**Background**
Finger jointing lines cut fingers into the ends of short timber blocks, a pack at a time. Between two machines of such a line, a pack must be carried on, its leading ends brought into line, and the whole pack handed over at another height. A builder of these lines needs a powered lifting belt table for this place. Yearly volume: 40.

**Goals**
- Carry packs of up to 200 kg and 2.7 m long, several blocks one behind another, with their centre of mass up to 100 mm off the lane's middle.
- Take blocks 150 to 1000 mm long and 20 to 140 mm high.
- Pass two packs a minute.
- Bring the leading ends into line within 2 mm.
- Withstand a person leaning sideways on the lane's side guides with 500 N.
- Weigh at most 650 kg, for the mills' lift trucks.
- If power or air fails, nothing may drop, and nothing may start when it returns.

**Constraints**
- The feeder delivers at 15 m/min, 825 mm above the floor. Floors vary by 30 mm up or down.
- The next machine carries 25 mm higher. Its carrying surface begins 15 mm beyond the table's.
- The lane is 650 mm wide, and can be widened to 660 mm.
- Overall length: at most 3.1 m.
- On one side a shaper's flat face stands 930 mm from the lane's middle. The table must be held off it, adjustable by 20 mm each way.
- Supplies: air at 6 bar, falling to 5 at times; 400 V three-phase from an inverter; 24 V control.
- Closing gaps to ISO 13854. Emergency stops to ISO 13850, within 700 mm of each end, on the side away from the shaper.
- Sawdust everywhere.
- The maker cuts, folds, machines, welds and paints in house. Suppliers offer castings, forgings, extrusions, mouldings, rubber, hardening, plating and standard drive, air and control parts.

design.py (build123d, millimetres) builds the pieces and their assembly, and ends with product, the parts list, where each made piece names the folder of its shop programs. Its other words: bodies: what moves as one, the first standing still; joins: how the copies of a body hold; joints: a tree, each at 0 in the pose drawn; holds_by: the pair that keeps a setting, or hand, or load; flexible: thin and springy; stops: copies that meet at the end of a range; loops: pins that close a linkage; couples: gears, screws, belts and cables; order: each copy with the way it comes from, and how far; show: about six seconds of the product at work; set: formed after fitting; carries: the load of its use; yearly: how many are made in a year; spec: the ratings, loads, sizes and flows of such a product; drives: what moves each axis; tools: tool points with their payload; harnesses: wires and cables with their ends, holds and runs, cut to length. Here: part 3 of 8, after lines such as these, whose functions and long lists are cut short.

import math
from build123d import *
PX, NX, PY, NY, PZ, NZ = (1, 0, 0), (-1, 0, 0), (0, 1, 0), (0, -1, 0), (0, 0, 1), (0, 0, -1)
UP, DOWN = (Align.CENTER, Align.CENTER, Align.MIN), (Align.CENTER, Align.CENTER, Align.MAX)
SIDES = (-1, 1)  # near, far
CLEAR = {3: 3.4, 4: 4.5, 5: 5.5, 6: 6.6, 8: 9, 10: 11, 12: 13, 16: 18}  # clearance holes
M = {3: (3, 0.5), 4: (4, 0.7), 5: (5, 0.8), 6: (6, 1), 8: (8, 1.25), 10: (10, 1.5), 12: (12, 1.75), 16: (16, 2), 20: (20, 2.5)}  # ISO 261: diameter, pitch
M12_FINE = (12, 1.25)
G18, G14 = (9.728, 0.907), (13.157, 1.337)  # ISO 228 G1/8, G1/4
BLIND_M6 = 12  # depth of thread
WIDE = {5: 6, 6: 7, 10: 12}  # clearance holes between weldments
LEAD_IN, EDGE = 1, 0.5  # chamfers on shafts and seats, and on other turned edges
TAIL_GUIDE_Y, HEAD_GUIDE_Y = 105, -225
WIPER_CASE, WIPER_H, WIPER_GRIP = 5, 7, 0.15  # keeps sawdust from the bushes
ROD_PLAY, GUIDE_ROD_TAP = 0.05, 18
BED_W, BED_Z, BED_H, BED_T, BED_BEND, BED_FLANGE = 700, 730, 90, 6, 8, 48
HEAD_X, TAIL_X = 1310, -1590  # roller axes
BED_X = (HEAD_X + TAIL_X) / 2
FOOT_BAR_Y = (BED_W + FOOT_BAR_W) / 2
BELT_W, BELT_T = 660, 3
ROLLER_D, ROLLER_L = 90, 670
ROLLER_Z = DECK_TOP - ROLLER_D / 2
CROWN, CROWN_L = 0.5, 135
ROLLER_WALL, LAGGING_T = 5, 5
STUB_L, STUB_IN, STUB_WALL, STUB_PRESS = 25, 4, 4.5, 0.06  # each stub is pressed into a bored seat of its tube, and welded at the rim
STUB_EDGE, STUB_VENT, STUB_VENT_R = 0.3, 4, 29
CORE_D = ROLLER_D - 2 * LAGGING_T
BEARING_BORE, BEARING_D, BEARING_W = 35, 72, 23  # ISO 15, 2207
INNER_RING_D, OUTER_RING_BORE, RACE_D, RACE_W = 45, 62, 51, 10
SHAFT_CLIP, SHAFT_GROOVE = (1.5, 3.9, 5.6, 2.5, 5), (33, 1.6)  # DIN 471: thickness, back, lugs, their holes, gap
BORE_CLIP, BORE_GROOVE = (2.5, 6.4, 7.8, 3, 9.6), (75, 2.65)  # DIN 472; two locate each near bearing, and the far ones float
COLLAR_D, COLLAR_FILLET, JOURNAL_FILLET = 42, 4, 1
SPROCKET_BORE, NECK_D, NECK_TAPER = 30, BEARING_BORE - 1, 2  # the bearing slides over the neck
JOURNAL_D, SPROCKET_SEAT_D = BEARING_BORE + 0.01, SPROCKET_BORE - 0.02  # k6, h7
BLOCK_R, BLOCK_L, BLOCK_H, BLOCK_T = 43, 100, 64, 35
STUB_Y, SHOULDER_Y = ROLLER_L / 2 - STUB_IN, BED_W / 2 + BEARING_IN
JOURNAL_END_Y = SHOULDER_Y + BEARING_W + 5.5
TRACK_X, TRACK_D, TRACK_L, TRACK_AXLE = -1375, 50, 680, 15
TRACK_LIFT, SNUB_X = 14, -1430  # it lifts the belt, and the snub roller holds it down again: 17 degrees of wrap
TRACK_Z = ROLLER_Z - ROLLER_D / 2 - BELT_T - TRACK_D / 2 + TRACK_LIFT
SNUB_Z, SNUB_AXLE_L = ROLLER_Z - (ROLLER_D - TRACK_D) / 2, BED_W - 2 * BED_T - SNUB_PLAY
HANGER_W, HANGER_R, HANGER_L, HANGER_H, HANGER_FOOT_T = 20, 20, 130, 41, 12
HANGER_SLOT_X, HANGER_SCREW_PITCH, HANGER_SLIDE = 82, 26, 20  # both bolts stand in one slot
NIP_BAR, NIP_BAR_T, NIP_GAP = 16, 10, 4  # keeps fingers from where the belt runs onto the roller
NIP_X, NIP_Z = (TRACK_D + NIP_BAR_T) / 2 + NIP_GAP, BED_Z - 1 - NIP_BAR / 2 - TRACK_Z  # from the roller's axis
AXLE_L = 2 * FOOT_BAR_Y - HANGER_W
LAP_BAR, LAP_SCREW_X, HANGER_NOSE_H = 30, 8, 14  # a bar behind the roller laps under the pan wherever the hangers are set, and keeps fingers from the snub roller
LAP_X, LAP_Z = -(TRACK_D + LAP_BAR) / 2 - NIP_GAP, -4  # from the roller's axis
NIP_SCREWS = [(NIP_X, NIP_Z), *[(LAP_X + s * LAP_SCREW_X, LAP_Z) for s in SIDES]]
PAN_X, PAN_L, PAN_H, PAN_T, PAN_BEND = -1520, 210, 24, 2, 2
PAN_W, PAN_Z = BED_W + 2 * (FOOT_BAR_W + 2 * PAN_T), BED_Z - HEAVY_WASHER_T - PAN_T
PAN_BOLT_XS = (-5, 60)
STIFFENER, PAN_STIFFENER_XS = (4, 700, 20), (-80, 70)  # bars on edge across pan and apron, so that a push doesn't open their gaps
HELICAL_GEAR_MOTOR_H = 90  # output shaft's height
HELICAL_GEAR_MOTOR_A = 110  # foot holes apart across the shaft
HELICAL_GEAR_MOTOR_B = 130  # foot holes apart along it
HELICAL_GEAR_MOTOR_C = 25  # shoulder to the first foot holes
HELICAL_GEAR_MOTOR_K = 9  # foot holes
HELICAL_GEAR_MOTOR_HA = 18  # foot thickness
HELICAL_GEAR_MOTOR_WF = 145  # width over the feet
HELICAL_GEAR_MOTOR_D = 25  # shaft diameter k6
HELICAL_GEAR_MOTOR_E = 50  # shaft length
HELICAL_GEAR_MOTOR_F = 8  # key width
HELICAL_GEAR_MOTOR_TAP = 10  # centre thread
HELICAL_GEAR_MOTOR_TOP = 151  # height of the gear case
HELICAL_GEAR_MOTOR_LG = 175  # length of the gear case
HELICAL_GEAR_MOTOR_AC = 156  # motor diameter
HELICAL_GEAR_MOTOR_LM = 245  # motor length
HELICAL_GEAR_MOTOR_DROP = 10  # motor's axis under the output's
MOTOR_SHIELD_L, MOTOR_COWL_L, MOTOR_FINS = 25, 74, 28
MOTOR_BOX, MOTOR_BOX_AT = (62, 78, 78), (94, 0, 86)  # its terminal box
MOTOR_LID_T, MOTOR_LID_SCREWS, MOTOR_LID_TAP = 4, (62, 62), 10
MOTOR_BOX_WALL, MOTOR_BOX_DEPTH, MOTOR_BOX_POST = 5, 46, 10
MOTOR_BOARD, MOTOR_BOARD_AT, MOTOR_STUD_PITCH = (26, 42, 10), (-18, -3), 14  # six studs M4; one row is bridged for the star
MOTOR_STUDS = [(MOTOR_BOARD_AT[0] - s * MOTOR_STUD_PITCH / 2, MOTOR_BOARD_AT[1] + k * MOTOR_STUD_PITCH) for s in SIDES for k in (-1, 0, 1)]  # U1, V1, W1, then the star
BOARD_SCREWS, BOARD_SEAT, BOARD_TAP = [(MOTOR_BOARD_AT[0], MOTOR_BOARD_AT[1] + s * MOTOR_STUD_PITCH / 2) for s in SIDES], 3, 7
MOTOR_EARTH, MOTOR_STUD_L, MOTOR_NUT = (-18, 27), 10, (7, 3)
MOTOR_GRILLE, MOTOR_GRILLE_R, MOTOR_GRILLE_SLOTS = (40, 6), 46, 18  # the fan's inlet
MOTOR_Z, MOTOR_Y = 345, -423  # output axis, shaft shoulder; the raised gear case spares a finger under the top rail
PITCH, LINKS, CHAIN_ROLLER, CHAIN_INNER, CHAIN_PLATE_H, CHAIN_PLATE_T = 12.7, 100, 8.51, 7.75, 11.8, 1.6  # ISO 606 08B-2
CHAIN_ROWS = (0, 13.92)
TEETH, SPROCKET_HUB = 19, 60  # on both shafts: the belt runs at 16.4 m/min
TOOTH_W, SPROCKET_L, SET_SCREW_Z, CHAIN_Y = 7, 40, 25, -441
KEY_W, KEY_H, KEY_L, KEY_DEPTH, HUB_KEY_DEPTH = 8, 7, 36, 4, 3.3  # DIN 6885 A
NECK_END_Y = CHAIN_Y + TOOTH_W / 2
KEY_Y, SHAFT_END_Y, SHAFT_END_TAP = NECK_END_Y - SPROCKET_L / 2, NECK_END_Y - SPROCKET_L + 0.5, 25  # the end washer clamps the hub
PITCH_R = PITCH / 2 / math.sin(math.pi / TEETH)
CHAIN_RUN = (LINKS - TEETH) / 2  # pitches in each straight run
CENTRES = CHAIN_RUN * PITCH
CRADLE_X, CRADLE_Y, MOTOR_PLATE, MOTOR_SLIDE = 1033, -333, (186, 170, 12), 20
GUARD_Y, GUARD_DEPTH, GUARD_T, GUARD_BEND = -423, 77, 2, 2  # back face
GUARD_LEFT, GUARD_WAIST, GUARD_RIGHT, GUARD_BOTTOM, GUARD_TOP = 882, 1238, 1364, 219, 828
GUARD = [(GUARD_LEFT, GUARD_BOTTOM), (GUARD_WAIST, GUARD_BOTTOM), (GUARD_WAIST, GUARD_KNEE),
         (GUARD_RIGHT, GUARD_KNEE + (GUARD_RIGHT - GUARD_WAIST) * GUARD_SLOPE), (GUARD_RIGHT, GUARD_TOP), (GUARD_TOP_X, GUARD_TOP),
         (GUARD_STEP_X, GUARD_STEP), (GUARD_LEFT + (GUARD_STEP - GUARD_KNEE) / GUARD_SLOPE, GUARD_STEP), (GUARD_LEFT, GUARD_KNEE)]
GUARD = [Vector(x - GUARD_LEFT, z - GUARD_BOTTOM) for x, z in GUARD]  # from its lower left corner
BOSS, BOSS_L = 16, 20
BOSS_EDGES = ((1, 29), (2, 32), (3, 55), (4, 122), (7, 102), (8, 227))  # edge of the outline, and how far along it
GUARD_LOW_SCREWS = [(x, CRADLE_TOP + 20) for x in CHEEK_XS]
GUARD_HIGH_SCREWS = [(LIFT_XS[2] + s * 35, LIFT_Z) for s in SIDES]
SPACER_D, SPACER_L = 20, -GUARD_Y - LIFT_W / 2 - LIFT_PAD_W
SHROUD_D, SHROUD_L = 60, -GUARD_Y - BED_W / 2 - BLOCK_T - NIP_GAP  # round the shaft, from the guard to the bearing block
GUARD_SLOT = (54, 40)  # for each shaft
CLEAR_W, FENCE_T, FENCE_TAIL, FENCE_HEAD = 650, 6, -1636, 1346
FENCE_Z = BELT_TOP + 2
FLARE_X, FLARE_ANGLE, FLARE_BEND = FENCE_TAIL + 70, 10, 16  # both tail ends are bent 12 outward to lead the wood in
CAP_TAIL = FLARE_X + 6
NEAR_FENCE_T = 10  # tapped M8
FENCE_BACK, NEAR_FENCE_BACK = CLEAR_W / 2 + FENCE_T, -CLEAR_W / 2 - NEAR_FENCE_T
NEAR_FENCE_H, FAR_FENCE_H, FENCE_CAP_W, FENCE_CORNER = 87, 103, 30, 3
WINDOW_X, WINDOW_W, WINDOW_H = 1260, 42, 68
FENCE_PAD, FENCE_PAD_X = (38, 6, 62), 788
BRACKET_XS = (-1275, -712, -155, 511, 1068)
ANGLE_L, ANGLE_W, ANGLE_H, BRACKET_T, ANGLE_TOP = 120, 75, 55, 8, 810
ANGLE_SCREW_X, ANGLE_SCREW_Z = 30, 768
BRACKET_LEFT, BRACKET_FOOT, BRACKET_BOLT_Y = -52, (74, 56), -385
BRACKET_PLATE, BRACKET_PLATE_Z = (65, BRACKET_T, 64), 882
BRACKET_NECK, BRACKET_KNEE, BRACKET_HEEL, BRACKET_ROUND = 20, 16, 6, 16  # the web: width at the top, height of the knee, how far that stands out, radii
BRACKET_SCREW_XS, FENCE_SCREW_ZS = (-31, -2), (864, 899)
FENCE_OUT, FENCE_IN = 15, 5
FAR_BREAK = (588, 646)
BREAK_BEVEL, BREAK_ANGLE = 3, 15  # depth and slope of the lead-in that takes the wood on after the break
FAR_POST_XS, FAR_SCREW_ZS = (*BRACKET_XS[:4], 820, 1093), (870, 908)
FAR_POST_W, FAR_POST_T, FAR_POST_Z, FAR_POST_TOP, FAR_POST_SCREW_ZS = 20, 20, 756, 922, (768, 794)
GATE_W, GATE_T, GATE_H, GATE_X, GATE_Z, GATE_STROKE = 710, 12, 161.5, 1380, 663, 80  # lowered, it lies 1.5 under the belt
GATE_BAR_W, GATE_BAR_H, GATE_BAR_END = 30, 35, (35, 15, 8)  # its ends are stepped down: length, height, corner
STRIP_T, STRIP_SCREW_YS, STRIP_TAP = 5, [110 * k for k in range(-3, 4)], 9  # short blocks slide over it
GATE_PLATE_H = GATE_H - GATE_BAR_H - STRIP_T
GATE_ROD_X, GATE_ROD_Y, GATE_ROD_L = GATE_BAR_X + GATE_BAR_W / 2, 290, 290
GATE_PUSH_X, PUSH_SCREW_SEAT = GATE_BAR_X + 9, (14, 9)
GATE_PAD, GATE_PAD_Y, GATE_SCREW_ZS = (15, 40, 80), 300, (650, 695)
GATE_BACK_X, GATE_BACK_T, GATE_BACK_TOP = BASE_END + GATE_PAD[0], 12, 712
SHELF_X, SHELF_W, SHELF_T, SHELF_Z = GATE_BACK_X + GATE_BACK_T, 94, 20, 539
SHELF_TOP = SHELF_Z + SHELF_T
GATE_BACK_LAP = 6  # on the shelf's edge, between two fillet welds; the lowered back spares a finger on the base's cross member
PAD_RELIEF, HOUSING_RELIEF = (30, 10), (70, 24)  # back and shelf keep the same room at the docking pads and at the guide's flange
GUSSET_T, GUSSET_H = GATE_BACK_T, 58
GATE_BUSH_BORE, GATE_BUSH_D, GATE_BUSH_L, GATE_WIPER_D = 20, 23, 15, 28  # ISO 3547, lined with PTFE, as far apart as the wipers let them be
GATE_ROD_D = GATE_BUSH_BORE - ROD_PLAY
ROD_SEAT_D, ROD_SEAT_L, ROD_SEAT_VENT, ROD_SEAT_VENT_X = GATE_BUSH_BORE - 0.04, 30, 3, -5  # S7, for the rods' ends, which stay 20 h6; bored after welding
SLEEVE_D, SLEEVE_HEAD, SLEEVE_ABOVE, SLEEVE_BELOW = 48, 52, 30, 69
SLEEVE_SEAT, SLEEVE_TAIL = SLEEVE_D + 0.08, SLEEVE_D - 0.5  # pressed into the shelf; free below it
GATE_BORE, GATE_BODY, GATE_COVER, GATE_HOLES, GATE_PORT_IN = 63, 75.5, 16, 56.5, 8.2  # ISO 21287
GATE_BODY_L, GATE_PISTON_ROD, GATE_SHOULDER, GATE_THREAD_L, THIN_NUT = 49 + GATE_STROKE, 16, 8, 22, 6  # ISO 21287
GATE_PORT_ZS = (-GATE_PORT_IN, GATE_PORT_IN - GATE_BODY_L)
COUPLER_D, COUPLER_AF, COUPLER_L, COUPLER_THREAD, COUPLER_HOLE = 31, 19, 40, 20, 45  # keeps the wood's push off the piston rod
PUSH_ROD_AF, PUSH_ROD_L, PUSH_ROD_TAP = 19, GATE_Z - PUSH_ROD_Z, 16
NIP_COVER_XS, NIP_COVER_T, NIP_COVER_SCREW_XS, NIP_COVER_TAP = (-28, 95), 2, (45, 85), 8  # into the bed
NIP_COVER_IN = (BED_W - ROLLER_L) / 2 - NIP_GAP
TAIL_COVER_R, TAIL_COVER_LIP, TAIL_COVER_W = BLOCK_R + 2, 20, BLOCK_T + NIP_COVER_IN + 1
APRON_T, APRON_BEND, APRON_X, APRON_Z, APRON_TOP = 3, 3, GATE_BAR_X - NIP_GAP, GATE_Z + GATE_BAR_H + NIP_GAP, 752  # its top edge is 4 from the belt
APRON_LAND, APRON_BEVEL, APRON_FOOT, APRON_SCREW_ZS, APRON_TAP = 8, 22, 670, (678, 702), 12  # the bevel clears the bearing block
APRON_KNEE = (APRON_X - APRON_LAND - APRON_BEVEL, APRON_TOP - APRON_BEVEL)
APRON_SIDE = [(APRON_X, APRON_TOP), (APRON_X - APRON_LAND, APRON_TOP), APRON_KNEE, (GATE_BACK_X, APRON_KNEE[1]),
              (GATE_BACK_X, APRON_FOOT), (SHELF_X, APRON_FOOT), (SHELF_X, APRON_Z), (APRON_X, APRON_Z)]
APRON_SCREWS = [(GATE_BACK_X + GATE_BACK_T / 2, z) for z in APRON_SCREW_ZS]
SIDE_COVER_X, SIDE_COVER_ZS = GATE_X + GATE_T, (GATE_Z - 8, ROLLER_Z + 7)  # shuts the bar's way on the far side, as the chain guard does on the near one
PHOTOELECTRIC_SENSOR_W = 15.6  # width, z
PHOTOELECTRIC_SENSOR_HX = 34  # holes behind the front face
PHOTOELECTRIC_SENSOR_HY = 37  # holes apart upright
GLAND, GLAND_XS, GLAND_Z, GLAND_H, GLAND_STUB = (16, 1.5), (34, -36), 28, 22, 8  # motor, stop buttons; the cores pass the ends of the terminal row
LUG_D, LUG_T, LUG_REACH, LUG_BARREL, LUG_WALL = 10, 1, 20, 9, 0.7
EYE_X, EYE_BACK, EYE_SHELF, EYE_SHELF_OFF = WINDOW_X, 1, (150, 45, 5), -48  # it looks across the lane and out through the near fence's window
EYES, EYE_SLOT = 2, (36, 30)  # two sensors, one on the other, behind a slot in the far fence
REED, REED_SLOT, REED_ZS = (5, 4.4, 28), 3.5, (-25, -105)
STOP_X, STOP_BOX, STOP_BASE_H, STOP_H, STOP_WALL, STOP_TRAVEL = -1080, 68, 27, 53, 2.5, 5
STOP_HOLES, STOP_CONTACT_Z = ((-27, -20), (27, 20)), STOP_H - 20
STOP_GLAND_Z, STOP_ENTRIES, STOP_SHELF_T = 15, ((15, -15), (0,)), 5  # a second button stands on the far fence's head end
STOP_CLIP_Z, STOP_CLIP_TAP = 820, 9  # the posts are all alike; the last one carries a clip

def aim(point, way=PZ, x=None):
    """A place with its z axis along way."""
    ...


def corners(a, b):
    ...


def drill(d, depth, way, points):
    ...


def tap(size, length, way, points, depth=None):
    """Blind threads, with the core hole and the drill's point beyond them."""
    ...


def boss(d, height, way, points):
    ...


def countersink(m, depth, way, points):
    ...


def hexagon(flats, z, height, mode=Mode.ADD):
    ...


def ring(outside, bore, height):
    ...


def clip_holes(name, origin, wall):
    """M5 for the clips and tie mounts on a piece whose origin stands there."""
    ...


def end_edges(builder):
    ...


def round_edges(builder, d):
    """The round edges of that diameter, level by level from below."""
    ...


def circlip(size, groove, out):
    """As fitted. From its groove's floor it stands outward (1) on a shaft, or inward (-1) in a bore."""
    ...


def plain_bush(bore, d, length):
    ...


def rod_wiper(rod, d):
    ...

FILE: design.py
def make_nip_cover():
    start, end = NIP_COVER_XS
    with BuildPart() as cover:
        with BuildSketch():
            with Locations((start, -BLOCK_T / 2)):
                RectangleRounded(end - start, BLOCK_T + NIP_COVER_IN, 3, align=Align.MIN)
            with Locations(*[(x, 0) for x in NIP_COVER_SCREW_XS]):
                Circle(CLEAR[4] / 2, mode=Mode.SUBTRACT)
        extrude(amount=NIP_COVER_T / 2, both=True)
    return cover.part


def tail_cover(side):
    """A rolled strip; its origin lies over the roller's axis, in the middle of the block's top."""
    with BuildPart() as cover:
        with BuildSketch(Plane.XZ.offset(-side * BLOCK_T / 2)):
            with Locations((0, -TAIL_COVER_R)):
                Circle(TAIL_COVER_R + NIP_COVER_T)
                Circle(TAIL_COVER_R, mode=Mode.SUBTRACT)
                Rectangle(BLOCK_L, 2 * BLOCK_L, align=(Align.MIN, Align.CENTER), mode=Mode.SUBTRACT)
            Rectangle(NIP_COVER_XS[1], NIP_COVER_T, align=Align.MIN)
            with Locations((0, -2 * TAIL_COVER_R)):
                Rectangle(TAIL_COVER_LIP, NIP_COVER_T, align=(Align.MIN, Align.MAX))
        extrude(amount=side * TAIL_COVER_W)
        drill(CLEAR[4], NIP_COVER_T, PZ, [(x, 0) for x in NIP_COVER_SCREW_XS])
    return cover.part


def make_near_tail_cover():
    return tail_cover(-1)


def make_far_tail_cover():
    return tail_cover(1)


def make_shaft_circlip():
    return circlip(SHAFT_CLIP, SHAFT_GROOVE, 1)


def make_bore_circlip():
    return circlip(BORE_CLIP, BORE_GROOVE, -1)


def make_bearing_outer():
    with BuildPart() as outer:
        Cylinder(BEARING_D / 2, BEARING_W, align=UP)
        chamfer(end_edges(outer), 1)
        Hole(OUTER_RING_BORE / 2)
        with Locations((0, 0, 1)):
            add(ring(OUTER_RING_BORE + 1, INNER_RING_D + 0.1, BEARING_W - 2))  # balls and seals
        drill(RACE_D + 0.1, RACE_W + 0.1, PZ, [(0, 0, (BEARING_W - RACE_W - 0.1) / 2)])
    return outer.part


def make_bearing_inner():
    with BuildPart() as inner:
        Cylinder(INNER_RING_D / 2, BEARING_W, align=UP)
        boss(RACE_D, RACE_W, PZ, [(0, 0, (BEARING_W - RACE_W) / 2)])
        Hole(BEARING_BORE / 2)
        chamfer([edge for level in round_edges(inner, BEARING_BORE) for edge in level], 1)
    return inner.part


def stub_body(stub, tube):
    """Plug, collar and circlip groove, on a journal that begins at the shoulder."""
    plug = tube - 2 * STUB_WALL + STUB_PRESS
    boss(COLLAR_D, SHOULDER_Y - STUB_Y, PZ, [(0, 0, STUB_Y)])
    boss(plug, STUB_L, NZ, [(0, 0, STUB_Y)])
    chamfer(round_edges(stub, plug)[0], STUB_EDGE)
    fillet(round_edges(stub, COLLAR_D)[0], COLLAR_FILLET)
    fillet(round_edges(stub, JOURNAL_D)[0], JOURNAL_FILLET)
    with Locations((0, 0, SHOULDER_Y + BEARING_W)):
        add(ring(COLLAR_D, *SHAFT_GROOVE), mode=Mode.SUBTRACT)  # DIN 471
    drill(STUB_VENT, STUB_L, NZ, [(STUB_VENT_R, 0, STUB_Y)])


def roller_stub(tube):
    with BuildPart() as stub:
        boss(JOURNAL_D, JOURNAL_END_Y - SHOULDER_Y, PZ, [(0, 0, SHOULDER_Y)])
        chamfer(stub.edges().sort_by(Axis.Z)[-1], LEAD_IN)
        stub_body(stub, tube)
    return stub.part


def make_tail_roller_stub():
    return roller_stub(ROLLER_D)


def make_drive_roller_stub():
    return roller_stub(CORE_D)


def make_drive_shaft():
    with BuildPart() as shaft:  # the drive roller's near stub
        boss(SPROCKET_SEAT_D, NECK_END_Y - SHAFT_END_Y, PZ, [(0, 0, -NECK_END_Y)])
        chamfer(shaft.edges().sort_by(Axis.Z)[-1], LEAD_IN)
        boss(NECK_D, -NECK_END_Y - JOURNAL_END_Y, PZ, [(0, 0, JOURNAL_END_Y)])  # the sprocket stops on its shoulder
        with Locations((0, 0, JOURNAL_END_Y)):
            Cone(JOURNAL_D / 2, NECK_D / 2, NECK_TAPER, align=UP)
            Cylinder(JOURNAL_D / 2, JOURNAL_END_Y - SHOULDER_Y, align=DOWN)
        stub_body(shaft, CORE_D)
        with BuildSketch(Plane.YZ.offset(SPROCKET_BORE / 2 - KEY_DEPTH)):
            with Locations((0, KEY_W / 2 - KEY_Y)):
                SlotOverall(KEY_L + KEY_W, KEY_W, rotation=90)  # DIN 6885, open at the shaft's end
        extrude(amount=KEY_H, mode=Mode.SUBTRACT)
        tap(M[12], SHAFT_END_TAP, NZ, [(0, 0, -SHAFT_END_Y)])
    return shaft.part


def crowned(bore):
    r, end = ROLLER_D / 2, ROLLER_L / 2
    with BuildPart() as shell:
        with BuildSketch(Plane.XZ):
            Polygon((bore / 2, -end), (r - CROWN, -end), (r, CROWN_L - end), (r, end - CROWN_L), (r - CROWN, end), (bore / 2, end), align=None)
        revolve(axis=Axis.Z)
    return shell.part


def stub_seats(shell, tube):
    seat = tube - 2 * STUB_WALL
    for s in SIDES:
        drill(seat, STUB_IN + STUB_L, (0, 0, -s), [(0, 0, s * ROLLER_L / 2)])
    levels = round_edges(shell, seat)
    chamfer(levels[0] + levels[-1], LEAD_IN)


def make_drive_roller_tube():
    with BuildPart() as tube:
        Cylinder(CORE_D / 2, ROLLER_L)
        Hole(CORE_D / 2 - ROLLER_WALL)
        stub_seats(tube, CORE_D)
    return tube.part


def make_drive_roller_lagging():
    return crowned(CORE_D)


def make_tail_roller_tube():
    with BuildPart() as tube:
        add(crowned(ROLLER_D - 2 * ROLLER_WALL))
        stub_seats(tube, ROLLER_D)
    return tube.part


def make_tracking_hanger():
    drop, web = BED_Z - TRACK_Z, NIP_X + NIP_BAR / 2
    low = drop - HANGER_H
    with BuildPart() as hanger:
        with BuildSketch(Plane.XZ) as outline:
            with Locations((0, low + HANGER_R)):
                Circle(HANGER_R)
            Polygon((-HANGER_R, low + HANGER_R), (0, low), (HANGER_R, low), (web, low + HANGER_R), (web, drop - HANGER_FOOT_T),
                    (HANGER_L, drop - HANGER_FOOT_T), (HANGER_L, drop), (-HANGER_R, drop), align=None)
            fillet(outline.vertices().sort_by_distance((web, drop - HANGER_FOOT_T))[0], 6)
            with Locations((0, LAP_Z)):
                RectangleRounded(LAP_BAR / 2 - LAP_X, HANGER_NOSE_H, 3, align=(Align.MAX, Align.CENTER))
            Circle(CLEAR[8] / 2, mode=Mode.SUBTRACT)
            with Locations(*NIP_SCREWS):
                Circle(CLEAR[6] / 2, mode=Mode.SUBTRACT)
        extrude(amount=HANGER_W / 2, both=True)
        with BuildSketch(Plane.XY.offset(drop)):
            with Locations((HANGER_SLOT_X, 0)):
                SlotCenterToCenter(HANGER_SCREW_PITCH + HANGER_SLIDE, CLEAR[8])
        extrude(amount=-HANGER_FOOT_T, mode=Mode.SUBTRACT)
    return hanger.part


def make_nip_bar():
    with BuildPart() as bar:
        with BuildSketch(Plane.YZ):
            Rectangle(AXLE_L, NIP_BAR)
            with Locations((0, -NIP_BAR / 2)):
                Rectangle(TRACK_L, (TRACK_D + NIP_BAR) / 2 - NIP_GAP - NIP_Z, align=(Align.CENTER, Align.MIN))  # rises between the bed's sides
        extrude(amount=NIP_BAR_T / 2, both=True)
        for s in SIDES:
            tap(M[6], BLIND_M6, (0, -s, 0), [(0, s * AXLE_L / 2, 0)])
    return bar.part


def make_lap_bar():
    with BuildPart() as bar:
        Box(LAP_BAR, AXLE_L, NIP_BAR_T)
        for s in SIDES:
            tap(M[6], BLIND_M6, (0, -s, 0), [(t * LAP_SCREW_X, s * AXLE_L / 2, 0) for t in SIDES])
    return bar.part


def make_tail_pan():
    with BuildPart() as pan:
        with BuildSketch(Plane.YZ) as section:
            Rectangle(PAN_W, PAN_H, align=(Align.CENTER, Align.MIN))
            with Locations((0, PAN_T)):
                Rectangle(PAN_W - 2 * PAN_T, PAN_H, align=(Align.CENTER, Align.MIN), mode=Mode.SUBTRACT)
            fillet(section.vertices().group_by(Axis.Y)[1], PAN_BEND)
            fillet(section.vertices().group_by(Axis.Y)[0], PAN_BEND + PAN_T)
        extrude(amount=PAN_L / 2, both=True)
        drill(CLEAR[8], PAN_T, PZ, [(x, s * FOOT_BAR_Y) for x in PAN_BOLT_XS for s in SIDES])
    return pan.part


def stiffener():
    with BuildPart() as bar:
        Box(*STIFFENER, align=DOWN)
    return bar.part


def make_pan_stiffener():
    return stiffener()


def idler_axle(length):
    with BuildPart() as axle:
        Cylinder(TRACK_AXLE / 2, length)
        for s in SIDES:
            boss(TRACK_AXLE + 8, 10, (0, 0, -s), [(0, 0, s * (TRACK_L / 2 - 12.1))])  # inner rings
            drill(8, 16, (0, 0, -s), [(0, 0, s * length / 2)])
    return axle.part


def make_tracking_axle():
    return idler_axle(AXLE_L)


def make_snub_axle():
    return idler_axle(SNUB_AXLE_L)


def make_tracking_roller():
    with BuildPart() as roller:
        Cylinder(TRACK_D / 2, TRACK_L)
        fillet(end_edges(roller), 2)
        Cylinder(TRACK_D / 2 - 1.5, TRACK_L - 24, mode=Mode.SUBTRACT)
        Hole(TRACK_AXLE / 2 + 0.05)
    return roller.part


def belt_outline(out):
    """Clockwise round the rollers, that far from the belt's inner face; the tracking roller lies outside the loop."""
    rollers = [(Vector(x - BED_X, z - ROLLER_Z), r + out) for x, z, r in (
        (TAIL_X, ROLLER_Z, ROLLER_D / 2), (HEAD_X, ROLLER_Z, ROLLER_D / 2), (TRACK_X, TRACK_Z, -TRACK_D / 2 - BELT_T), (SNUB_X, SNUB_Z, TRACK_D / 2))]
    runs = []
    for (a, ra), (b, rb) in zip(rollers, rollers[1:] + rollers[:1]):
        left = (b - a).normalized().rotate(Axis.Z, math.degrees(math.acos((ra - rb) / (b - a).length)))
        runs.append((a + left * ra, b + left * rb))
    with BuildSketch() as outline:
        with BuildLine():
            for (start, end), following in zip(runs, runs[1:] + runs[:1]):
                Line(start, end)
                TangentArc(end, following[0], tangent=end - start)
        make_face()
    return outline.sketch


def make_belt():
    with BuildPart() as belt:
        with BuildSketch(Plane.XZ):
            add(belt_outline(BELT_T))
            add(belt_outline(0), mode=Mode.SUBTRACT)
        extrude(amount=BELT_W / 2, both=True)
    return belt.part

# ---------------------------------------------------------------- drive

def make_helical_gear_motor_gear_case():
    low, inner = (Align.CENTER, Align.CENTER, Align.MIN), HELICAL_GEAR_MOTOR_A - 2.4 * HELICAL_GEAR_MOTOR_K
    with BuildPart() as case:
        with Locations((-HELICAL_GEAR_MOTOR_LG / 2 - 1, 0, 0)):
            Box(HELICAL_GEAR_MOTOR_LG - 2, inner, HELICAL_GEAR_MOTOR_H, align=low)
        with Locations((-HELICAL_GEAR_MOTOR_C - HELICAL_GEAR_MOTOR_B / 2, 0, 0)):
            Box(HELICAL_GEAR_MOTOR_B + 2.6 * HELICAL_GEAR_MOTOR_K, HELICAL_GEAR_MOTOR_WF, HELICAL_GEAR_MOTOR_HA, align=low)  # feet
            with GridLocations(HELICAL_GEAR_MOTOR_B, HELICAL_GEAR_MOTOR_A, 2, 2):
                Cylinder(HELICAL_GEAR_MOTOR_K / 2, 3 * HELICAL_GEAR_MOTOR_HA, mode=Mode.SUBTRACT)
        with Locations(Location((-HELICAL_GEAR_MOTOR_LG, 0, HELICAL_GEAR_MOTOR_H), (0, 90, 0))):
            Cone(HELICAL_GEAR_MOTOR_TOP - HELICAL_GEAR_MOTOR_H, 0.75 * (HELICAL_GEAR_MOTOR_TOP - HELICAL_GEAR_MOTOR_H), HELICAL_GEAR_MOTOR_LG - 2, align=low)
        with Locations(Location((-HELICAL_GEAR_MOTOR_LG, 0, HELICAL_GEAR_MOTOR_H - HELICAL_GEAR_MOTOR_DROP), (0, 90, 0))):
            Cylinder(0.48 * HELICAL_GEAR_MOTOR_AC, 14, align=low)  # the motor's flange
        with Locations((-0.7 * HELICAL_GEAR_MOTOR_LG, 0, HELICAL_GEAR_MOTOR_TOP - 0.1 * (HELICAL_GEAR_MOTOR_TOP - HELICAL_GEAR_MOTOR_H) - 3)):
            Cylinder(7, 16, align=low)  # breather
        with Locations(Location((0, 0, HELICAL_GEAR_MOTOR_H), (0, -90, 0))):
            Cylinder(HELICAL_GEAR_MOTOR_D / 2 + 0.1, 0.6 * HELICAL_GEAR_MOTOR_LG, align=low, mode=Mode.SUBTRACT)
    return case.part


def terminal_studs(plane, points):
    boss(4, MOTOR_STUD_L, plane.z_dir, [plane.from_local_coords(point) for point in points])
    with BuildSketch(plane.offset(LUG_T)) as nuts:
        with Locations(*points):
            RegularPolygon(MOTOR_NUT[0] / 2, 6, major_radius=False)
    extrude(nuts.sketch, amount=MOTOR_NUT[1])  # the nuts over the ring terminals are drawn as one with their studs


def make_stud_board():
    with BuildPart() as board:
        with Locations(MOTOR_BOARD_AT):
            Box(*MOTOR_BOARD, align=UP)
        with Locations(*[(u, v, MOTOR_BOARD[2]) for u, v in BOARD_SCREWS]):
            CounterBoreHole(CLEAR[3] / 2, 6 / 2, MOTOR_BOARD[2] - BOARD_SEAT)
        terminal_studs(Plane.XY.offset(MOTOR_BOARD[2]), MOTOR_STUDS)
        with BuildSketch(Plane.XY.offset(MOTOR_BOARD[2])):
            with Locations(MOTOR_STUDS[4]):
                SlotCenterToCenter(2 * MOTOR_STUD_PITCH, MOTOR_NUT[0] - 0.5, rotation=90)
        extrude(amount=LUG_T)  # star bridge
    return board.part


def make_motor_lid():
    with BuildPart() as lid:
        Box(*MOTOR_BOX[1:], MOTOR_LID_T, align=UP)
        with Locations(*corners(*MOTOR_LID_SCREWS)):
            Hole(CLEAR[4] / 2)
    return lid.part


def make_helical_gear_motor_motor():
    d, length = HELICAL_GEAR_MOTOR_AC, HELICAL_GEAR_MOTOR_LM
    floor = Plane(origin=MOTOR_BOX_AT, x_dir=PY, z_dir=PX).offset(MOTOR_BOX[0] / 2 - MOTOR_BOX_DEPTH)
    with BuildPart() as motor:
        Cylinder(d / 2 - 6, MOTOR_SHIELD_L, align=UP)
        with BuildSketch():
            Circle(d / 2 - 9)
            with PolarLocations(d / 2 - 8, MOTOR_FINS):
                Rectangle(14, 3)
        extrude(amount=length - MOTOR_COWL_L)  # finned housing
        boss(d, MOTOR_COWL_L, NZ, [(0, 0, length)])
        fillet(motor.edges().group_by(Axis.Z)[-1], 8)
        with BuildSketch(Plane.XY.offset(length)):
            with PolarLocations(MOTOR_GRILLE_R, MOTOR_GRILLE_SLOTS):
                Rectangle(*MOTOR_GRILLE)
        extrude(amount=-MOTOR_COWL_L / 4, mode=Mode.SUBTRACT)
        with BuildSketch(floor.offset(MOTOR_BOX_DEPTH)):
            Rectangle(*MOTOR_BOX[1:])
        extrude(amount=-MOTOR_BOX[0])
        with BuildSketch(floor):
            Rectangle(MOTOR_BOX[1] - 2 * MOTOR_BOX_WALL, MOTOR_BOX[2] - 2 * MOTOR_BOX_WALL)
            with Locations(*corners(*MOTOR_LID_SCREWS)):
                Rectangle(MOTOR_BOX_POST, MOTOR_BOX_POST, mode=Mode.SUBTRACT)
        extrude(amount=MOTOR_BOX_DEPTH, mode=Mode.SUBTRACT)
        with BuildSketch(floor.offset(MOTOR_BOX_DEPTH)):
            with Locations(*corners(*MOTOR_LID_SCREWS)):
                Circle(4 / 2)
        extrude(amount=-MOTOR_LID_TAP, mode=Mode.SUBTRACT)
        drill(3, BOARD_TAP, NX, [floor.from_local_coords(point) for point in BOARD_SCREWS])
        boss(MOTOR_BOX_POST, MOTOR_BOARD[2], PX, [floor.from_local_coords(MOTOR_EARTH)])
        terminal_studs(floor.offset(MOTOR_BOARD[2]), [MOTOR_EARTH])
        drill(GLAND[0], MOTOR_BOX_WALL, NY, [Vector(MOTOR_BOX_AT) + (0, MOTOR_BOX[1] / 2, 0)])
    return motor.part


def make_helical_gear_motor_shaft():
    with BuildPart() as shaft:
        with Locations(Location((HELICAL_GEAR_MOTOR_E, 0, HELICAL_GEAR_MOTOR_H), (0, -90, 0))):
            Cylinder(HELICAL_GEAR_MOTOR_D / 2, HELICAL_GEAR_MOTOR_E + 0.55 * HELICAL_GEAR_MOTOR_LG, align=(Align.CENTER, Align.CENTER, Align.MIN))
            Cylinder(HELICAL_GEAR_MOTOR_TAP / 2, 4 * HELICAL_GEAR_MOTOR_TAP, mode=Mode.SUBTRACT)
        with Locations((HELICAL_GEAR_MOTOR_E / 2 + 2, 0, HELICAL_GEAR_MOTOR_H + HELICAL_GEAR_MOTOR_D / 2 + 0.35 * HELICAL_GEAR_MOTOR_F)):
            Box(0.8 * HELICAL_GEAR_MOTOR_E, HELICAL_GEAR_MOTOR_F, HELICAL_GEAR_MOTOR_D / 4, align=(Align.CENTER, Align.CENTER, Align.MAX))  # key
    return shaft.part


def make_key():
    with BuildPart() as key:
        with BuildSketch():
            SlotOverall(KEY_L, KEY_W)
        extrude(amount=KEY_H)
    return key.part


def sprocket(bore):
    """Two rows of ISO 606 teeth; a gap and the keyway point along +x."""
    tip_r, seat, flank = PITCH_R + 2.6, 0.505 * CHAIN_ROLLER + 0.05, 0.12 * CHAIN_ROLLER * (TEETH + 2)
    lean, t = Vector(-1, 0).rotate(Axis.Z, 45 / TEETH - 70), TOOTH_W / 2
    seat_end, centre = Vector(PITCH_R, 0) + lean * seat, Vector(PITCH_R, 0) + lean * (seat + flank)
    on_flank, tip = (centre - lean.rotate(Axis.Z, math.degrees(run / flank)) * flank for run in (2.5, 5))
    with BuildPart() as wheel:
        with BuildSketch(Plane.XZ):
            with Locations(*[(0, z) for z in CHAIN_ROWS]):
                Polygon((0, -t), (tip_r - 6, -t), (tip_r, 1.6 - t), (tip_r, t - 1.6), (tip_r - 6, t), (0, t), align=None)
            with Locations((0, -t)):
                Rectangle(SPROCKET_HUB / 2, SPROCKET_L, align=Align.MIN)
        revolve(axis=Axis.Z)
        with BuildSketch(mode=Mode.PRIVATE) as gap:
            with BuildLine():
                RadiusArc((PITCH_R - seat, 0), seat_end, seat)
                ThreePointArc(seat_end, on_flank, tip)
                Polyline(tip, (tip_r + 2, tip.Y), (tip_r + 2, 0))
                mirror(about=Plane.XZ)
            make_face()
        with BuildSketch():
            with PolarLocations(0, TEETH):
                add(gap.sketch)
            Circle(bore / 2)
            Rectangle(bore / 2 + HUB_KEY_DEPTH, KEY_W, align=(Align.MIN, Align.CENTER))
        extrude(amount=SPROCKET_L, both=True, mode=Mode.SUBTRACT)
        for way in (PX, PY):
            drill(6, SPROCKET_HUB, way, [(0, 0, SET_SCREW_Z)])
    return wheel.part


def make_motor_sprocket():
    return sprocket(HELICAL_GEAR_MOTOR_D)


def make_roller_sprocket():
    return sprocket(SPROCKET_BORE)


def chain_pin(k):
    """Pin k, clockwise from where the chain leaves the motor's sprocket; the roller's lies at x = CENTRES."""
    if k >= LINKS / 2:
        return Vector(CENTRES, 0) - chain_pin(k - LINKS / 2)
    if k < CHAIN_RUN:
        return Vector(k * PITCH, PITCH_R)
    return Vector(CENTRES, 0) + Vector(0, PITCH_R).rotate(Axis.Z, (CHAIN_RUN - k) * 360 / TEETH)


def make_chain():
    pins = [chain_pin(k) for k in range(LINKS)]
    links = [aim((p + q) / 2, PZ, q - p) for p, q in zip(pins, pins[1:] + pins[:1])]
    with BuildPart() as chain:
        with BuildSketch(Plane.XY.offset(CHAIN_INNER / 2)):
            with Locations(*pins):
                Circle(CHAIN_ROLLER / 2)
        extrude(amount=-CHAIN_ROWS[1] - CHAIN_INNER)
        for outer in (0, 1):  # inner plates, outer plates
            z = CHAIN_INNER / 2 + outer * CHAIN_PLATE_T
            with BuildSketch(*[Plane.XY.offset(level - row) for row in CHAIN_ROWS for level in (z, -z - CHAIN_PLATE_T)]):
                with Locations(*links[outer::2]):
                    SlotCenterToCenter(PITCH, CHAIN_PLATE_H - 1.4 * outer)
            extrude(amount=CHAIN_PLATE_T)
    return chain.part


# ---------------------------------------------------------------- chain guard

def guard_outline(inset=0):
    """The guard's outline, or a line that far inside it, with the rim's bend radii."""
    points, radii = [], []
    for before, corner, after in zip(GUARD[-1:] + GUARD, GUARD, GUARD[1:] + GUARD[:1]):
        a, b = (edge.normalized().rotate(Axis.Z, 90) for edge in (corner - before, after - corner))
        points.append(corner + (a + b) * inset / (1 + a.dot(b)))
        radii.append(GUARD_BEND + (GUARD_T - inset if a.cross(b).Z > 0 else inset))
    with BuildSketch() as outline:
        Polygon(*[(p.X, p.Y) for p in points], align=None)
        for point, radius in zip(points, radii):
            fillet(outline.vertices().sort_by_distance(point)[0], radius)
    return outline.sketch


def boss_places():
    places = []
    for edge, along in BOSS_EDGES:
        way = (GUARD[(edge + 1) % len(GUARD)] - GUARD[edge]).normalized()
        places.append(aim(GUARD[edge], PZ, way) * Pos(along, GUARD_T + BOSS / 2))
    return places


def make_guard_back():
    with BuildPart() as back:
        with BuildSketch():
            add(guard_outline())
            with Locations((-GUARD_LEFT, -GUARD_BOTTOM)):
                with Locations((CRADLE_X, MOTOR_Z), (HEAD_X, ROLLER_Z)):
                    SlotOverall(*GUARD_SLOT, mode=Mode.SUBTRACT)
                with Locations(*GUARD_LOW_SCREWS, *GUARD_HIGH_SCREWS):
                    Circle(WIDE[6] / 2, mode=Mode.SUBTRACT)
        extrude(amount=GUARD_T)
    return back.part


def guard_rim(keep):
    """The rim is two folded strips, which butt in the bottom and the top edge."""
    low, high = (GUARD[0] + GUARD[1]) / 2, (GUARD[4] + GUARD[5]) / 2
    with BuildPart() as rim:
        with BuildSketch():
            add(guard_outline())
            add(guard_outline(GUARD_T), mode=Mode.SUBTRACT)
            Polygon((-10, -10), (low.X, -10), (low.X, 10), (high.X, high.Y - 130), (high.X, high.Y + 10), (-10, high.Y + 10), align=None, mode=keep)
        extrude(amount=GUARD_DEPTH - 2 * GUARD_T)
    return rim.part


def make_guard_left_rim():
    return guard_rim(Mode.INTERSECT)


def make_guard_right_rim():
    return guard_rim(Mode.SUBTRACT)


def make_guard_boss():
    with BuildPart() as block:
        Box(BOSS, BOSS, BOSS_L, align=DOWN)
        Hole(6 / 2)
    return block.part


def make_guard_cover():
    with BuildPart() as cover:
        with BuildSketch():
            add(guard_outline())
            with Locations(*boss_places()):
                Circle(WIDE[6] / 2, mode=Mode.SUBTRACT)
        extrude(amount=GUARD_T)
    return cover.part


def make_guard_shroud():
    return ring(SHROUD_D, SHROUD_D - 2 * GUARD_T, SHROUD_L)


def make_guard_spacer():
    return ring(SPACER_D, CLEAR[6], SPACER_L)


# ---------------------------------------------------------------- fences

def flare(side):
    """The tail end of a fence's guiding face, in the plan."""
    return Vector(FENCE_TAIL, side * (FLARE_X - FENCE_TAIL) * math.tan(math.radians(FLARE_ANGLE)))


def flared_strip(side, thickness, end, height):
    """A fence with its guiding face on y = 0."""
    back, knee = Vector(0, side * thickness), Vector(FLARE_X, 0)
    inside = knee + back + Vector(thickness * math.tan(math.radians(FLARE_ANGLE / 2)), 0)
    outline = [flare(side), knee, Vector(end, 0), Vector(end, 0) + back, inside, flare(side) + back.rotate(Axis.Z, -side * FLARE_ANGLE)]
    with BuildSketch() as plan:
        Polygon(*[(p.X, p.Y) for p in outline[::side]], align=None)
        for corner, radius in ((inside, FLARE_BEND), (knee, FLARE_BEND + thickness)):
            fillet(plan.vertices().sort_by_distance(corner)[0], radius)
    extrude(plan.sketch, amount=height)


def make_near_fence():
    with BuildPart() as fence:
        flared_strip(-1, NEAR_FENCE_T, FENCE_HEAD, NEAR_FENCE_H)
        with BuildSketch(Plane.XZ):
            with Locations((WINDOW_X, 0)):
                RectangleRounded(WINDOW_W, 2 * WINDOW_H, FENCE_CORNER)
        extrude(amount=NEAR_FENCE_T, mode=Mode.SUBTRACT)
        drill(8, NEAR_FENCE_T, NY, [(x + u, 0, z - FENCE_Z) for x in BRACKET_XS for u in BRACKET_SCREW_XS for z in FENCE_SCREW_ZS])
    return fence.part


def make_fence_cap():
    with BuildPart() as cap:
        Box(FENCE_HEAD - CAP_TAIL, FENCE_CAP_W, FENCE_T, align=(Align.MIN, Align.MAX, Align.MIN))
    return cap.part


def make_fence_rib():
    w, h = FENCE_CAP_W - NEAR_FENCE_T, NEAR_FENCE_H - 5
    with BuildPart() as rib:
        with BuildSketch(Plane.YZ):
            Polygon((0, 0), (-w, 0), (-w, 18 - h), (-6, -h), (0, -h), align=None)
        extrude(amount=FENCE_T / 2, both=True)
    return rib.part


def make_fence_pad():
    with BuildPart() as pad:
        Box(*FENCE_PAD, align=(Align.CENTER, Align.MAX, Align.CENTER))
        drill(6, FENCE_PAD[1], NY, [(5, 0, s * 18) for s in SIDES])
    return pad.part


def make_bracket_angle():
    with BuildPart() as angle:
        with BuildSketch(Plane.YZ):
            Rectangle(ANGLE_W, BRACKET_T, align=Align.MIN)
            Rectangle(BRACKET_T, ANGLE_H, align=Align.MIN)
        extrude(amount=ANGLE_L / 2, both=True)
        drill(CLEAR[10], BRACKET_T, PY, [(s * ANGLE_SCREW_X, 0, ANGLE_TOP - ANGLE_SCREW_Z) for s in SIDES])
        drill(8, BRACKET_T, PZ, [(0, -BRACKET_BOLT_Y - BED_W / 2, 0)])
    return angle.part


def make_bracket_foot():
    with BuildPart() as foot:
        with BuildSketch():
            with Locations((BRACKET_LEFT, 0)):
                RectangleRounded(*BRACKET_FOOT, 2, align=(Align.MIN, Align.CENTER))
            with Locations((0, (FENCE_OUT - FENCE_IN) / 2)):
                SlotOverall(FENCE_OUT + FENCE_IN + 8, 8.4, rotation=90, mode=Mode.SUBTRACT)
        extrude(amount=BRACKET_T)
    return foot.part


def make_bracket_web():
    inner, face = BRACKET_FOOT[1] / 2 - 2, NEAR_FENCE_BACK - BRACKET_PLATE[1] - BRACKET_BOLT_Y
    top = BRACKET_PLATE_Z + BRACKET_PLATE[2] / 2 - ANGLE_TOP - BRACKET_T
    neck, knee = (face - BRACKET_NECK, top), (-inner, BRACKET_KNEE)
    with BuildPart() as web:
        with BuildSketch(Plane.YZ) as outline:
            Polygon((BRACKET_HEEL - inner, 0), (inner, 0), (face, BRACKET_T), (face, top), neck, knee, align=None)
            for corner in (neck, knee):
                fillet(outline.vertices().sort_by_distance(corner)[0], BRACKET_ROUND)
        extrude(amount=BRACKET_T)
    return web.part


def make_bracket_plate():
    with BuildPart() as plate:
        with Locations((BRACKET_LEFT, 0, 0)):
            Box(*BRACKET_PLATE, align=(Align.MIN, Align.MAX, Align.CENTER))
        fillet(plate.edges().filter_by(Axis.Y).group_by(Axis.X)[-1], 6)
        drill(CLEAR[8], BRACKET_PLATE[1], NY, [(x, 0, z - BRACKET_PLATE_Z) for x in BRACKET_SCREW_XS for z in FENCE_SCREW_ZS])
    return plate.part


def post_holes(start, end):
    countersink(6, FENCE_T, PY, [(x, 0, z - FENCE_Z) for x in FAR_POST_XS if start < x < end for z in FAR_SCREW_ZS])


def make_long_far_fence():
    with BuildPart() as fence:
        flared_strip(1, FENCE_T, FAR_BREAK[0], FAR_FENCE_H)
        fillet(fence.edges().filter_by(lambda edge: math.isclose(edge.length, FENCE_T)), FENCE_CORNER)
        post_holes(FENCE_TAIL, FAR_BREAK[0])
    return fence.part


def make_short_far_fence():
    with BuildPart() as fence:
        with BuildSketch(Plane.XZ):
            with Locations((FAR_BREAK[1], 0)):
                RectangleRounded(FENCE_HEAD - FAR_BREAK[1], FAR_FENCE_H, FENCE_CORNER, align=Align.MIN)
            with Locations((EYE_X, EYE_SHELF[2] + EYES * PHOTOELECTRIC_SENSOR_W / 2)):
                RectangleRounded(*EYE_SLOT, FENCE_CORNER, mode=Mode.SUBTRACT)  # the wood sensors look through it
        extrude(amount=-FENCE_T)
        with BuildSketch():
            with Locations((FAR_BREAK[1], 0)):
                Polygon((0, 0), (BREAK_BEVEL / math.tan(math.radians(BREAK_ANGLE)), 0), (0, BREAK_BEVEL), align=None)
        extrude(amount=FAR_FENCE_H, mode=Mode.SUBTRACT)  # lead-in
        post_holes(FAR_BREAK[1], FENCE_HEAD)
    return fence.part


def make_fence_post():
    reach, h, knee = BED_W / 2 - FENCE_BACK, FAR_POST_TOP - FAR_POST_Z, FENCE_Z + 6 - FAR_POST_Z
    with BuildPart() as post:
        with BuildSketch(Plane.YZ):
            Polygon((0, 0), (FAR_POST_T, 0), (FAR_POST_T, h - 12), (FAR_POST_T - 12, h), (-reach, h), (-reach, knee + reach), (0, knee), align=None)
        extrude(amount=FAR_POST_W / 2, both=True)
        drill(CLEAR[6], FAR_POST_T, PY, [(0, 0, z - FAR_POST_Z) for z in FAR_POST_SCREW_ZS])
        tap(M[6], BLIND_M6, PY, [(0, -reach, z - FAR_POST_Z) for z in FAR_SCREW_ZS])
        tap(M[5], STOP_CLIP_TAP, NY, [(0, FAR_POST_T, STOP_CLIP_Z - FAR_POST_Z)])
    return post.part


def make_sensor_shelf():
    with BuildPart() as shelf:
        with Locations((EYE_SHELF_OFF, 0)):
            Box(*EYE_SHELF, align=(Align.CENTER, Align.MIN, Align.MIN))
        with Locations(*[(s * PHOTOELECTRIC_SENSOR_HY / 2, EYE_BACK + PHOTOELECTRIC_SENSOR_HX) for s in SIDES]):
            Hole(4 / 2)
        clip_holes("Sensor shelf", (EYE_X, FENCE_BACK, FENCE_Z), EYE_SHELF[2])
    return shelf.part


def make_stop_shelf():
    with BuildPart() as shelf:
        Box(STOP_BOX, STOP_BOX, STOP_SHELF_T, align=DOWN)
        with Locations(*STOP_HOLES):
            Hole(4 / 2)
    return shelf.part


# ---------------------------------------------------------------- gate

def carrier_outline(height):
    """A plate as wide as the gate, with the two corners by the docking pads cut off."""
    (along, up), half = PAD_RELIEF, GATE_W / 2
    return [(along - half, 0), (half - along, 0), (half, up), (half, height), (-half, height), (-half, up)]


def make_gate_back():
    low = SHELF_TOP - GATE_BACK_LAP
    with BuildPart() as back:
        with BuildSketch(Plane.YZ):
            with Locations((0, low - SHELF_Z)):
                Polygon(*carrier_outline(GATE_BACK_TOP - low), align=None)
                with Locations((HEAD_GUIDE_Y, 0)):
                    SlotOverall(*HOUSING_RELIEF, mode=Mode.SUBTRACT)
        extrude(amount=GATE_BACK_T)
        drill(WIDE[10], GATE_BACK_T, PX, [(0, s * GATE_PAD_Y, z - SHELF_Z) for s in SIDES for z in GATE_SCREW_ZS])
        for s in SIDES:
            tap(M[5], APRON_TAP, (0, -s, 0), [(x - GATE_BACK_X, s * GATE_W / 2, z - SHELF_Z) for x, z in APRON_SCREWS])
    return back.part


def make_gate_apron():
    depth, half = APRON_X - GATE_BACK_X, GATE_W / 2 + APRON_T
    with BuildPart() as apron:
        with BuildSketch() as plan:
            Rectangle(depth, 2 * half, align=(Align.MIN, Align.CENTER))
            Rectangle(depth - APRON_T, GATE_W, align=(Align.MIN, Align.CENTER), mode=Mode.SUBTRACT)
            fillet(plan.vertices().group_by(Axis.X)[1], APRON_BEND)
            fillet(plan.vertices().group_by(Axis.X)[-1], APRON_BEND + APRON_T)
        extrude(amount=APRON_TOP - APRON_FOOT)
        with BuildSketch(Plane.XZ):
            with Locations((-GATE_BACK_X, -APRON_FOOT)):
                Polygon(*APRON_SIDE, align=None)
                with Locations(*APRON_SCREWS):
                    Circle(WIDE[5] / 2, mode=Mode.SUBTRACT)
        extrude(amount=half, both=True, mode=Mode.INTERSECT)
    return apron.part


def make_apron_stiffener():
    return stiffener()


def make_gate_side_cover():
    low, high = SIDE_COVER_ZS
    with BuildPart() as cover:
        with BuildSketch(Plane.XZ) as outline:
            with Locations((-GATE_BACK_X, -APRON_FOOT)):
                Polygon((GATE_BACK_X, low), (SIDE_COVER_X, low), (SIDE_COVER_X, high), (APRON_X, high), (APRON_X, APRON_TOP + APRON_LAND), APRON_KNEE, (GATE_BACK_X, APRON_KNEE[1]), align=None)
                fillet(outline.vertices(), 3)
                with Locations(*APRON_SCREWS):
                    Circle(WIDE[5] / 2, mode=Mode.SUBTRACT)
        extrude(amount=-APRON_T)
    return cover.part


def make_gate_shelf():
    with BuildPart() as shelf:
        with BuildSketch():
            Polygon(*carrier_outline(SHELF_W), rotation=-90, align=None)
        extrude(amount=SHELF_T)
        with Locations(*[(GATE_ROD_X - SHELF_X, s * GATE_ROD_Y) for s in SIDES]):
            Hole(SLEEVE_D / 2)
        with Locations((GATE_PUSH_X - SHELF_X, 0)):
            Hole(COUPLER_HOLE / 2)
            with Locations(*corners(GATE_HOLES, GATE_HOLES)):
                Hole(CLEAR[8] / 2)  # ISO 21287 mounting
        chamfer(round_edges(shelf, SLEEVE_D)[-1], LEAD_IN)
        clip_holes("Gate shelf", (SHELF_X, 0, SHELF_Z), SHELF_T)
    return shelf.part


def make_gate_gusset():
    with BuildPart() as gusset:
        with BuildSketch(Plane.XZ):
            Polygon((0, 0), (SHELF_W - 4, 0), (SHELF_W - 4, 4), (4, GUSSET_H), (0, GUSSET_H), align=None)
        extrude(amount=GUSSET_T / 2, both=True)
    return gusset.part


def make_gate_sleeve():
    with BuildPart() as sleeve:
        Cylinder(SLEEVE_HEAD / 2, SLEEVE_ABOVE, align=UP)
        Cylinder(SLEEVE_SEAT / 2, SHELF_T, align=DOWN)
        Cylinder(SLEEVE_TAIL / 2, SLEEVE_BELOW, align=DOWN)
        Hole(GATE_BUSH_D / 2)
        for way, z in ((PZ, -SLEEVE_BELOW), (NZ, SLEEVE_ABOVE)):
            drill(GATE_WIPER_D, WIPER_CASE, way, [(0, 0, z)])
        chamfer(end_edges(sleeve), LEAD_IN)
    return sleeve.part


def make_gate_rod():
    with BuildPart() as rod:
        Cylinder(GATE_ROD_D / 2, GATE_ROD_L, align=DOWN)
        Cylinder(GATE_BUSH_BORE / 2, ROD_SEAT_L, align=DOWN)  # pressed into the gate's bar
        chamfer(end_edges(rod), LEAD_IN)
    return rod.part


def make_gate_bush():
    return plain_bush(GATE_BUSH_BORE, GATE_BUSH_D, GATE_BUSH_L)


def make_gate_wiper():
    return rod_wiper(GATE_ROD_D, GATE_WIPER_D)


def make_gate_plate():
    with BuildPart() as plate:
        Box(GATE_T, GATE_W, GATE_PLATE_H, align=UP)
        tap(M[4], STRIP_TAP, NZ, [(0, y, GATE_PLATE_H) for y in STRIP_SCREW_YS])
    return plate.part


def make_gate_strip():
    with BuildPart() as strip:
        Box(GATE_T, GATE_W, STRIP_T, align=DOWN)
        countersink(4, STRIP_T, NZ, [(0, y, 0) for y in STRIP_SCREW_YS])
    return strip.part


def make_gate_bar():
    (end_l, end_h, end_r), push = GATE_BAR_END, (GATE_PUSH_X - GATE_ROD_X, 0, GATE_BAR_H)
    with BuildPart() as bar:
        Box(GATE_BAR_W, GATE_W, GATE_BAR_H, align=UP)
        with BuildSketch(Plane.XY.offset(end_h)):
            with Locations(*[(-GATE_BAR_W / 2, s * GATE_W / 2) for s in SIDES]):
                RectangleRounded(2 * (GATE_BAR_W - GATE_T), 2 * end_l, end_r)
        extrude(amount=GATE_BAR_H, mode=Mode.SUBTRACT)
        drill(ROD_SEAT_D, ROD_SEAT_L, PZ, [(0, s * GATE_ROD_Y) for s in SIDES])
        chamfer(round_edges(bar, ROD_SEAT_D)[0], EDGE)
        drill(ROD_SEAT_VENT, GATE_BAR_H, PZ, [(ROD_SEAT_VENT_X, s * GATE_ROD_Y) for s in SIDES])
        drill(CLEAR[8], GATE_BAR_H, NZ, [push])
        drill(*PUSH_SCREW_SEAT, NZ, [push])
    return bar.part


def make_push_rod():
    with BuildPart() as rod:
        hexagon(PUSH_ROD_AF, 0, PUSH_ROD_L)
        tap(M12_FINE, PUSH_ROD_TAP, PZ, [(0, 0, 0)])
        tap(M[8], GUIDE_ROD_TAP, NZ, [(0, 0, PUSH_ROD_L)])
    return rod.part

def make_rod_coupler():
    with BuildPart() as coupler:
        boss(COUPLER_D, COUPLER_L - COUPLER_THREAD / 2, NZ, [(0, 0, COUPLER_L)])  # the ball's case
        chamfer(end_edges(coupler), LEAD_IN)
        hexagon(COUPLER_AF, 0, COUPLER_THREAD)
        boss(M12_FINE[0], COUPLER_THREAD, PZ, [(0, 0, COUPLER_L)])
        drill(M12_FINE[0], COUPLER_THREAD, PZ, [(0, 0, 0)])
    return coupler.part


def make_gate_cylinder_body():
    ports = [(GATE_BODY / 2, 0, z) for z in GATE_PORT_ZS]
    with BuildPart() as body:
        with BuildSketch():
            RectangleRounded(GATE_BODY, GATE_BODY, 8)
            with Locations((0, -GATE_BODY / 2), (0, GATE_BODY / 2)):
                Rectangle(REED[0], 2 * REED_SLOT, mode=Mode.SUBTRACT)  # sensor slots
        extrude(amount=-GATE_BODY_L)
        drill(GATE_BORE, GATE_BODY_L - 2 * GATE_COVER, NZ, [(0, 0, -GATE_COVER)])
        drill(GATE_PISTON_ROD + 0.1, GATE_COVER, NZ, [(0, 0, 0)])
        drill(24, GATE_BODY_L - 10, NZ, [(0, 0, -5)])  # the rooms that the ports open into
        drill(8, GATE_COVER, NZ, corners(GATE_HOLES, GATE_HOLES))
        drill(G18[0], 8, NX, ports)
        drill(5, GATE_BODY / 2, NX, ports)
    return body.part
